We keep getting asked for the fixings that hold servers and panels in 19-inch racks, so I want our own M6 cage nut with its screw, sold in packs to rack builders and installers. Think 2,000,000 sets a year. It's a cheap commodity, so every operation counts. We have the usual hardware maker's shop: injection moulding, turning and milling, presses, die casting, cold heading, wire forming, heat treatment and plating, plus stockists for standard parts.

It goes in the IEC 60297 square hole, 9.5 x 9.5 mm, in posts of 1.5 or 1.6 mm steel plus paint. Holes step 15.875, 15.875 and 12.7 mm up the post, and people do fill neighbouring ones. Equipment ears are 1.5 to 3 mm thick with holes or slots 6.6 to 7 mm wide. Installers carry a type Z size 3 driver and tighten to about 3 N m. The nut mustn't spin while they do it. Nothing may stick out more than 14 mm behind the post, because cable arms run there.

The nut has to go in from behind by hand with under 30 N, stay put with the screw out, and come out again so it can be moved or replaced. Ears never line up perfectly, so the thread must forgive 0.3 mm in any direction. Some 1U devices hang on four sets by their ears alone: up to 10 kg, with the weight 200 mm behind the post. Customers also complain about scratched ears, so the screw mustn't mark the paint. It's all indoors, dry, up to about 40 °C.

---

**What the joint has to carry**

Tightening sets the largest load. At 3 N m an M6 screw pulls about T / (0.2 d) = 3 / (0.2 × 0.006) = 2,500 N. The hanging device adds less: 98 N × 200 mm / 31.75 mm between the outer holes of a 1U ear is about 620 N, or 310 N on each lower screw. I size the parts for 2.5 kN of clamp.

The other load comes from fitting. Something must spring through a 9.5 mm hole, grip its edges and let go again, under a 30 N pinch.

**A loose nut in a sprung cage**

The simplest clip has its thread formed in the sheet itself. That fixes the thread to the post, so it can't forgive 0.3 mm. A separate nut, loose in a cage, can.

The cage could be moulded or folded from strip, and the 12.7 mm hole step decides. The nut must be clearly wider than the hole. At 10 mm square it would overlap each edge by only 0.25 mm, and a 0.4 mm float would take it off one edge. At 11 mm the overlap is 0.75 mm, and 0.35 mm is left after that float. Along the post that gives 11 + 2 × 0.4 float + 2 × 0.4 wall = 12.6 mm. A 0.4 mm wall is natural for steel strip and far too thin for a moulded spring.

The sprung legs measure 13.5 mm across, so they can't point along the post. The hooks therefore sit left and right in the hole, and short tabs close the upper and lower sides.

**Hooks that grip the hole**

Each leg turns inward as a shoulder behind the post, forward as a neck through the hole, and outward as a lip in front. The necks span 9.7 mm when free, so the 9.5 mm hole keeps them sprung. The lips span 11.6 mm and still overlap the edges by more than half a millimetre once fitted. The channel between shoulder and lip is 1.9 mm, for a 1.5 or 1.6 mm post and its paint. The hook is 8.4 mm wide where it enters the hole and narrows to about 7 mm at the lip. Each lip also carries a small point.

Legs and base bend together as one U spring. With one hook set first, the hooks close by about 1.35 mm: from one neck to the opposite point is 4.87 + 5.97 = 10.84 mm, against 9.5. Pinched to pass straight through, they close by about 2.5 mm, which I estimate takes 25 N. The weakest section lies beside the base's screw hole, 4.0 mm wide in total. With the finger 5.2 mm above the base, the stress there is 25 × 5.2 / (4.0 × 0.4² / 6) = about 1,220 MPa.

That calls for hardened steel. C45 tempered to about 50 HRC yields near 1,500 MPa. For the same movement, stress rises with thickness, so 0.5 mm strip would reach about 1,520 MPa and leave no margin. At 0.3 mm the spring force falls to 0.75³, or 42%.

**Stopping the nut turning**

At full clamp, friction holds the nut. Taking 0.15 throughout, the thread tries to turn it with 2,500 × (0.16 + 0.58 × 5.35 × 0.15) = 1.6 N m. The shoulders resist with 0.15 × 2,500 × 5.4 mm = 2.0 N m.

Before the clamp builds up, the tabs do the work. They stand 3 mm above the base's outer face, and a 4.2 mm nut drawn up to the shoulders still sits more than 1 mm down between them. The nut turns about six degrees before it meets them.

The base hole is 6.8 mm, which lets the screw through and gives it the same 0.4 mm of float. The nut's 6.6 mm countersink catches a 4.8 mm screw tip up to 0.9 mm off line, more than the 0.7 mm that ear and nut can add up to along the post. A cage 0.55 mm off centre in its hole makes that 1.25 mm, so the installer must centre it, or the nut needs a 7.3 mm countersink. Toward the legs the loose nut has more play and may need a nudge.

**Screw and ear**

The screw is bought: ISO 7045 M6 x 16, class 4.8, type Z recess, zinc plated. Its stress is 2,500 / 20.1 = 124 MPa, against a proof stress of 310.

Length follows from the stack. Paint, post, lip, a 3 mm ear and a 2.4 mm washer put the head about 7.6 mm in front of the post's rear face. A 12 mm screw would end 0.2 mm short of the nut's far face, with no thread to spare. A 20 mm screw would stick out 14.2 mm behind with the thinnest ear.

A flat PA6 washer keeps the turning head off the paint. It is 11.5 mm across, like the flat under the 12 mm head, because neighbouring screws can stand 12.7 mm apart. A cup round the head would need about 15 mm and foul the next one by 2.3 mm. Three ribs in its bore narrow to 5.7 mm and grip the thread, so it stays on the screw.

**Making two million**

- **Cage:** progressive die in annealed strip, then harden, tumble and coat. This asks for one thickness, inside bend radii of 0.6 mm (1.5 thicknesses), notches beside the tabs and every bend made before hardening. Two lugs in the base's plane are what remains of the carrier. Zinc flake avoids the hydrogen that electroplating puts into steel this hard.
- **Nut:** cold-formed from C10C wire, pierced, tapped, tumbled and zinc plated. The former wants rounded corners, here 1.5 mm.
- **Washer:** moulded in a two-plate tool with 1 degree of draft and no undercuts, gated on the outer wall.

**Putting it together**

The cage is coated first. Its hooks are spread by about 1 mm each, the nut goes straight in with its crowned face toward them, and they spring shut. This bends the cage about as far as the full pinch does, once. The washer is pushed onto the screw, the wide end of its bore toward the head. For packing, the screw is started through the base, so the set stays together. On the rack it comes out and enters from the hook side.

**Check against the brief**

- **Post hole and thickness:** met; 9.7 mm necks and a 1.9 mm channel.
- **Neighbouring holes:** cages met, at 12.6 mm in 12.7; if the tabs come out slightly wide, the 8.4 mm hooks can still shift in the 9.5 mm holes. Washers met: with both ears 0.3 mm off toward each other, 12.7 - 11.5 - 2 × 0.3 = 0.6 mm is left between them, room for gate stubs and swelling, and 0.1 mm between the 12 mm heads.
- **Ears and driver:** met; with a 3 mm ear the screw passes the nut by 16 - 7.6 - 4.6 = 3.8 mm, and M6 fits 6.6 mm slots; size 3 type Z.
- **Behind the post:** met; 10.2 mm at most, 12.6 without the washer, against 14.
- **Misalignment:** met; 0.4 mm each way, against 0.3.
- **Fitting under 30 N:** estimated at 25 N, to be tested.
- **Staying put with the screw out:** the lips overlap the edges; pull-out to be tested.
- **3 N m without spinning:** holds by the friction sum, to be tested. A seized screw with no clamp would put 3,000 / (2 × 3.5) = 430 N on each of two tabs, which would open them. The tabs must be stiffer, or the buyer asked whether such a set may be cut off.
- **10 kg device:** 310 N a screw against 2,500 N of clamp when new. The head presses the nylon at about 35 MPa. So narrow a washer presses the ear harder still, at about 39 MPa round a 7 mm hole and 58 beside a slot 10 mm long, so it creeps and sheds clamp. Moist PA6 yields near 45 MPa, and lower at 40 °C, so beside a slot it fails: the washer needs a stronger plastic that still spares the paint. How much clamp that sheds is to be tested, on slotted ears too.
- **Removal and reuse:** the pinched hooks clear the hole. The ear presses the lips down by a few tenths of a millimetre and sets them slightly, so repeated use is to be tested.
- **Paint:** met on the ear's front, as the washer fits at every step; the points on the lips can mark its back, so they need turning toward the post, unless the buyer, still to be asked, allows hidden marks.
- **Indoor use:** zinc on all the steel; corrosion to be tested.
- **Cost:** not costed; the price per set must be worked out before release. Three made parts, one bought, no machining from bar.

Two further points stay open. The bends narrow the strip on which nut and post bear, so the shoulders need checking after the torque test, and a wider flat if nut or post dents. And 50 HRC is high for C45, so heat treatment needs close control, or the strip must be a spring steel such as C75S.

design.py (build123d, millimetres) builds the pieces and their assembly, and ends with product, the parts list, where each made piece names the folder of its shop programs. Its other words: bodies: what moves as one, the first standing still; joins: how the copies of a body hold; joints: a tree, each at 0 in the pose drawn; flexible: thin and springy; stops: copies that meet at the end of a range; order: each copy with the way it comes from, and how far; show: about six seconds of the product at work; stands: false if it is held, hung or bolted down; mounted: what a wall, door or bench holds; comes_out: pulls right out; slack: loose by nature, but captive; part_of: the larger machine; limbs: a latch, tab or flap that bends as part of its piece; yearly: how many are made in a year; spec: the ratings, loads, sizes and flows of such a product; tools: tool points with their payload.

FILE: design.py
from math import radians, tan

from build123d import *


# Thread: ISO 261 M6
THREAD, PITCH = 6, 1
BLANK_D = THREAD - 0.65 * PITCH

# Cage: its hooks fit the 9.5 mm square hole of a 19-inch rack post (IEC 60297)
STRIP = 0.4
BEND_R = 0.6  # 1.5 thicknesses, at the shoulders and necks too
TAB_SPAN = 12.6  # with the hooks left and right, cages stand in holes 12.7 apart
BASE_ACROSS, BASE_ALONG = 10.8, TAB_SPAN - 2 * (BEND_R + STRIP)  # flat between the leg bends, and between the tab bends
BASE_HOLE, CORNER_R = 6.8, 0.2
LUG_W, LUG_SPAN, LUG_ROOT_R, NOTCH_SPAN = 2, 11.6, 0.5, 10.2
TAB_W, TAB_PITCH, TAB_FLAT, TAB_CORNER_R = 2.4, 8, 2, 0.5
LEG_W, LIP_CORNER_R = 9, 0.2
TAPER_AT, HOOK_TAPER = 5.4, 17  # from this height the hook narrows: 8.4 wide where it enters the hole, 7 at the lip
BARB_W, BARB_H, BARB_R, BARB_OFFSET = 0.7, 0.2, 0.2, 1.2  # the same on the lower lip
# Flanges, from the base outward: bend angle, flat length
TAB = [(90, TAB_FLAT)]
LEG = [
    (45, 0.4),  # heel
    (44, 4.1),  # leg
    (87, 0.4),  # shoulder: it lies flat between nut and post once the leg is sprung in
    (-91, 0.7),  # neck: the pair flares from 9.7 across and presses on the hole's edges, in sheet from 0.7 up
    (-74, 0.4),  # lip: 1.9 over the shoulder, for a post of 1.5 or 1.6 and its paint; on thinner sheet the ear presses it down
]

# Square nut: its face bears on the shoulders, its corners are crowned
NUT_AF, NUT_H, NUT_CORNER_R = 11, 4.2, 1.5
NUT_EDGE_R = 0.2  # as tumbling leaves it
CROWN_D, CROWN_ANGLE = 12.6, 35
COUNTERSINK_D = 6.6  # at both ends

# Screw: ISO 7045 M6 x 16, class 4.8, zinc plated, with an ISO 4757 Z3 recess
SHANK_L, TIP_CHAMFER = 16, 0.6
NECK_L, NECK_R = 1.5, 0.25
HEAD_D, HEAD_H, DOME_R, HEAD_EDGE_R = 12, 4.6, 12, 1.5
WING_W, WING_ANGLE = 1.45, 26.5  # the wings span 6.8 where they break out of the dome
CORE_MOUTH, CORE_FLOOR, GROOVE_W = 4, 2.8, 0.5  # across the lands between the wings; a V groove runs down each land
ROOT_D, ROOT_DEPTH = 3.9, 3.4  # where the wings end, below the crown
POINT_ANGLE, POINT_DEPTH = 28, 0.5  # room for the driver's point
MARK_W, MARK_DEPTH = 0.7, 0.65  # level V grooves, which run out of the dome

# Washer: no wider than the flat under the head, so that screws fit in holes 12.7 apart
WASHER_D, WASHER_H, DRAFT = 11.5, 2.4, 1
GATE_W, GATE_H, GATE_STUB, GATE_TURN = 1, 1.2, 0.1, 120  # what is left of the gate
WASHER_BORE = 6.4  # ISO 273 fine
GRIP_D, GRIP_RIBS = 5.7, 3  # tapered ribs in the bore keep it on the thread

# Height of the axis, and places along it from the outer face of the cage's base
AXIS_Z = 6.755  # half the span across the cage's legs
NUT_AT, WASHER_AT = 1.2, 5.6

# Travel: the nut until it meets the tabs, as the screw meets the base's hole; the screw until its washer seats, and until it is free
FLOAT = (BASE_HOLE - THREAD) / 2
SCREW_IN, SCREW_OUT = 360 * WASHER_AT / PITCH, 360 * (WASHER_AT + WASHER_H - SHANK_L) / PITCH

# Legs and base are one U spring: pinched together, the barbs span 9.4 and pass the post's hole; spread once to take the nut
SQUEEZE, SPREAD = 8.5, 9.2
FLEX_AT = 2


def make_flange(plane, flats, width):
    """Bends and flats that run on along y of a middle plane; also gives the plane at their free edge."""
    with BuildPart() as flange:
        for angle, length in flats:
            side = 1 if angle > 0 else -1
            centre = Pos(0, 0, side * (BEND_R + STRIP / 2))
            with BuildSketch(plane.location * Rot(90, 0, 0)):
                Rectangle(width, STRIP)
            revolve(axis=Axis((plane.location * centre).position, side * plane.x_dir), revolution_arc=abs(angle))
            plane = Plane(plane.location * centre * Rot(angle, 0, 0) * centre.inverse())
            with BuildSketch(plane):
                Rectangle(width, length, align=(Align.CENTER, Align.MIN))
            extrude(amount=STRIP / 2, both=True)
            plane = Plane(plane.location * Pos(0, length))
    return flange.part, plane


def corners(part, free_edge):
    """The two short edges at a flange's free end."""
    return part.faces().sort_by_distance(free_edge.origin)[0].edges().sort_by(SortBy.LENGTH)[:2]


def make_cage():
    tab, tab_edge = make_flange(Plane((0, BASE_ALONG / 2, STRIP / 2)), TAB, TAB_W)
    tab = fillet(corners(tab, tab_edge), TAB_CORNER_R)
    leg, lip_edge = make_flange(Plane((0, BASE_ACROSS / 2, STRIP / 2)), LEG, LEG_W)
    with BuildPart() as hooked_leg:
        add(leg)
        with BuildSketch(Plane.XZ):
            Polygon((LEG_W / 2, TAPER_AT), (LEG_W / 2, TAPER_AT + LEG_W), (LEG_W / 2 - LEG_W * tan(radians(HOOK_TAPER)), TAPER_AT + LEG_W), align=None)
            mirror(about=Plane.YZ)
        extrude(amount=LEG_W, both=True, mode=Mode.SUBTRACT)
        fillet(corners(hooked_leg, lip_edge), LIP_CORNER_R)
        with BuildSketch(lip_edge.location * Pos(BARB_OFFSET, 0)) as barb:
            Polygon((-BARB_W / 2, 0), (BARB_W / 2, 0), (0, BARB_H), align=None)
            fillet(barb.vertices().sort_by(Axis.Y)[-1], BARB_R)
        extrude(amount=STRIP / 2, both=True)
    with BuildPart() as cage:
        with BuildSketch() as base:
            Rectangle(LEG_W, BASE_ACROSS)
            Rectangle(NOTCH_SPAN, TAB_PITCH)
            Rectangle(LUG_SPAN, LUG_W)
            with GridLocations(0, TAB_PITCH, 1, 2):
                Rectangle(BASE_ALONG, TAB_W)
            for row, radius in zip(base.vertices().group_by(lambda v: abs(v.Y)), (LUG_ROOT_R, CORNER_R, CORNER_R)):
                fillet(row.group_by(lambda v: abs(v.X))[0], radius)  # inside corners at lugs, tabs and legs
            Circle(BASE_HOLE / 2, mode=Mode.SUBTRACT)
        extrude(amount=STRIP)
        with PolarLocations(0, 2):
            add(hooked_leg.part)
        with GridLocations(0, TAB_PITCH, 1, 2), PolarLocations(0, 2, 90):
            add(tab)
    return cage.part


def make_nut():
    with BuildPart() as nut:
        with BuildSketch():
            RectangleRounded(NUT_AF, NUT_AF, NUT_CORNER_R)
        extrude(amount=NUT_H)
        with BuildSketch(Plane.XZ):
            rim = NUT_H - (NUT_AF - CROWN_D / 2) * tan(radians(CROWN_ANGLE))
            Polygon((0, 0), (NUT_AF, 0), (NUT_AF, rim), (CROWN_D / 2, NUT_H), (0, NUT_H), align=None)
        revolve(axis=Axis.Z, mode=Mode.INTERSECT)
        sides = nut.faces().filter_by(lambda f: abs(f.normal_at().Z) < 0.01)
        fillet(sides.edges().filter_by(Axis.Z, reverse=True), NUT_EDGE_R)
        with Locations(Pos(0, 0, NUT_H), Rot(180, 0, 0)):
            CounterSinkHole(THREAD / 2, COUNTERSINK_D / 2, counter_sink_angle=90)
    return nut.part


def make_recess():
    """The Z3 hollow, from the wings' root upward: a cross and a tapered, grooved core, within two cones."""
    mouth = ROOT_D / 2 + ROOT_DEPTH * tan(radians(WING_ANGLE))
    point = ROOT_D / 2 - POINT_DEPTH / tan(radians(POINT_ANGLE))
    with BuildPart() as recess:
        for height, across in ((-POINT_DEPTH, CORE_FLOOR), (ROOT_DEPTH, CORE_MOUTH)):
            with BuildSketch(Plane.XY.offset(height)):
                Rectangle(across, across)
                with PolarLocations(across / 2, 4):
                    RegularPolygon(GROOVE_W / 2, 4)
        loft()
        with BuildSketch(Plane.XY.offset(-POINT_DEPTH)), PolarLocations(0, 2, 45, 180):
            Rectangle(HEAD_D, WING_W)
        extrude(amount=POINT_DEPTH + ROOT_DEPTH)
        with BuildSketch(Plane.XZ):
            Polygon((0, -POINT_DEPTH), (point, -POINT_DEPTH), (ROOT_D / 2, 0), (mouth, ROOT_DEPTH), (0, ROOT_DEPTH), align=None)
        revolve(axis=Axis.Z, mode=Mode.INTERSECT)
    return recess.part


def make_screw():
    run_out = (THREAD - BLANK_D) / 2
    recess = make_recess()
    with BuildPart() as screw:
        with BuildSketch(Plane.XZ) as half:
            with Locations((0, HEAD_H - DOME_R)):
                Circle(DOME_R)
            Rectangle(HEAD_D / 2, DOME_R, align=Align.MIN, mode=Mode.INTERSECT)
            fillet(half.vertices().group_by(Axis.X)[-1].sort_by(Axis.Y)[-1], HEAD_EDGE_R)
            Polygon((0, 0), (0, -SHANK_L), (THREAD / 2 - TIP_CHAMFER, -SHANK_L), (THREAD / 2, TIP_CHAMFER - SHANK_L),
                    (THREAD / 2, -NECK_L), (BLANK_D / 2, run_out - NECK_L), (BLANK_D / 2, 0), align=None)
            fillet([half.vertices().sort_by_distance((d / 2, 0))[0] for d in (BLANK_D, HEAD_D)], NECK_R)
        revolve(axis=Axis.Z)
        with Locations((0, 0, HEAD_H - ROOT_DEPTH)):
            add(recess, mode=Mode.SUBTRACT)
        with BuildSketch(Plane.XZ, Plane.YZ):
            Polygon((0, HEAD_H - MARK_DEPTH), (MARK_W / 2, HEAD_H), (-MARK_W / 2, HEAD_H), align=None)
        extrude(amount=HEAD_D / 2, both=True, mode=Mode.SUBTRACT)
    return screw.part


def make_washer():
    lean = tan(radians(DRAFT))
    with BuildPart() as washer:
        with BuildSketch(Plane.XZ):
            Polygon((WASHER_BORE / 2, 0), (WASHER_D / 2 - WASHER_H * lean, 0), (WASHER_D / 2, WASHER_H),
                    (WASHER_BORE / 2 + WASHER_H * lean, WASHER_H), align=None)
        revolve(axis=Axis.Z)
        with PolarLocations(WASHER_BORE / 2 + WASHER_H * lean, GRIP_RIBS):
            rib = (WASHER_BORE - GRIP_D) / 2 + WASHER_H * lean
            Cone(rib, rib / 4, WASHER_H, align=(Align.CENTER, Align.CENTER, Align.MIN))
        with Locations((WASHER_D / 2, 0, WASHER_H - GATE_H / 2)):
            Box(2 * GATE_STUB, GATE_W, GATE_H)
    return washer.part


if __name__ == "__main__":
    toward_hooks = Plane((0, 0, AXIS_Z), x_dir=(0, -1, 0), z_dir=(-1, 0, 0)).location
    toward_head = Plane((0, 0, AXIS_Z), x_dir=(0, 1, 0), z_dir=(1, 0, 0)).location
    assembly = Compound(children=[
        toward_hooks * make_cage(),  # Cage-1
        toward_hooks * Pos(0, 0, NUT_AT) * make_nut(),  # Nut-1
        toward_head * Pos(0, 0, WASHER_AT) * Rot(0, 0, GATE_TURN) * make_washer(),  # Washer-1
        toward_head * Pos(0, 0, WASHER_AT + WASHER_H) * make_screw(),  # Screw-1
    ])

product = {
    "name": "M6 cage nut with screw and washer",
    "yearly": 2000000,
    "pieces": {
        "Cage": {"folder": "cage", "material": "steel C45", "finish": "grey zinc flake steel", "flexible": True},
        "Nut": {"folder": "nut", "material": "cold-heading steel C10C", "finish": "zinc steel",
                "threads": [{"male": False, "d": THREAD, "pitch": PITCH, "from": [0, 0, 0], "to": [0, 0, NUT_H]}]},
        "Screw": {"bought": "ISO7045 M6x16", "finish": "zinc steel"},  # class 4.8, type Z
        "Washer": {"folder": "washer", "material": "PA6", "finish": "black plastic"},
    },
    "bodies": {"cage": ["Cage-1"], "nut": ["Nut-1"], "screw": ["Screw-1", "Washer-1"]},
    "joins": [["Washer-1", "Screw-1", "press"]],
    "joints": [
        {"name": "float", "type": "slide", "on": "cage", "moves": "nut", "at": [-NUT_AT - NUT_H / 2, 0, AXIS_Z], "axis": [0, 1, 0], "range": [-FLOAT, FLOAT],
         "slack": True},
        # On a rack the screw enters the same thread from between the hooks; only this side's travel is given
        {"name": "drive", "type": "screw", "on": "nut", "moves": "screw", "at": [-NUT_AT, 0, AXIS_Z], "axis": [-1, 0, 0], "pitch": PITCH,
         "range": [SCREW_OUT, SCREW_IN], "comes_out": True},
    ],
    "stops": [
        {"joint": "float", "at": -FLOAT, "between": ["Screw-1", "Cage-1"]},
        {"joint": "float", "at": FLOAT, "between": ["Screw-1", "Cage-1"]},
        {"joint": "drive", "at": SCREW_IN, "between": ["Washer-1", "Cage-1"]},
    ],
    "limbs": [
        {"name": name, "of": "Cage-1", "box": [[-TAB_SPAN, side * FLEX_AT, -STRIP], [TAB_SPAN, side * TAB_SPAN, TAB_SPAN]],
         "at": [-STRIP / 2, 0, AXIS_Z + side * FLEX_AT], "axis": [0, -side, 0], "range": [-SPREAD, SQUEEZE]}
        for name, side in (("upper leg", 1), ("lower leg", -1))
    ],
    "order": [
        {"put": ["Cage-1"]},
        {"put": ["Nut-1"], "from": [-1, 0, 0], "travel": 10},  # straight in between the spread hooks
        {"group": "screw", "steps": [{"put": ["Screw-1"]}, {"put": ["Washer-1"], "from": [-1, 0, 0], "travel": 20}]},
        {"put": ["@screw"], "from": [1, 0, 0], "travel": 12},
    ],
    "show": [
        {"move": {"upper leg": SQUEEZE, "lower leg": SQUEEZE}, "seconds": 0.6},
        {"move": {"upper leg": 0, "lower leg": 0}, "seconds": 0.3},
        {"move": {"float": FLOAT}, "seconds": 0.4},
        {"move": {"float": -FLOAT}, "seconds": 0.5},
        {"move": {"float": 0}, "seconds": 0.3},
        {"move": {"drive": SCREW_IN}, "seconds": 2.2},
        {"move": {"drive": 0}, "seconds": 1.8},
    ],
    "stands": False, "mounted": ["Cage-1"], "part_of": "19-inch rack",
    "spec": {
        "grams": 10,
        "mates": [["Nut-1", "M6"], ["Screw-1", "M6"], ["Cage-1", "IEC 60297 square hole 9.5"]],
        # Of the cage nut, off the back of the post once the screw is out: the upper leg is pinched against the lower, and both give
        "swap": {"pull": [1, 0, 0], "grip": "Cage-1", "release": "upper leg", "tools": True, "undo": ["Screw-1"]},
        "loads": [{"joint": "drive", "newton_metres": 3}],
    },
}
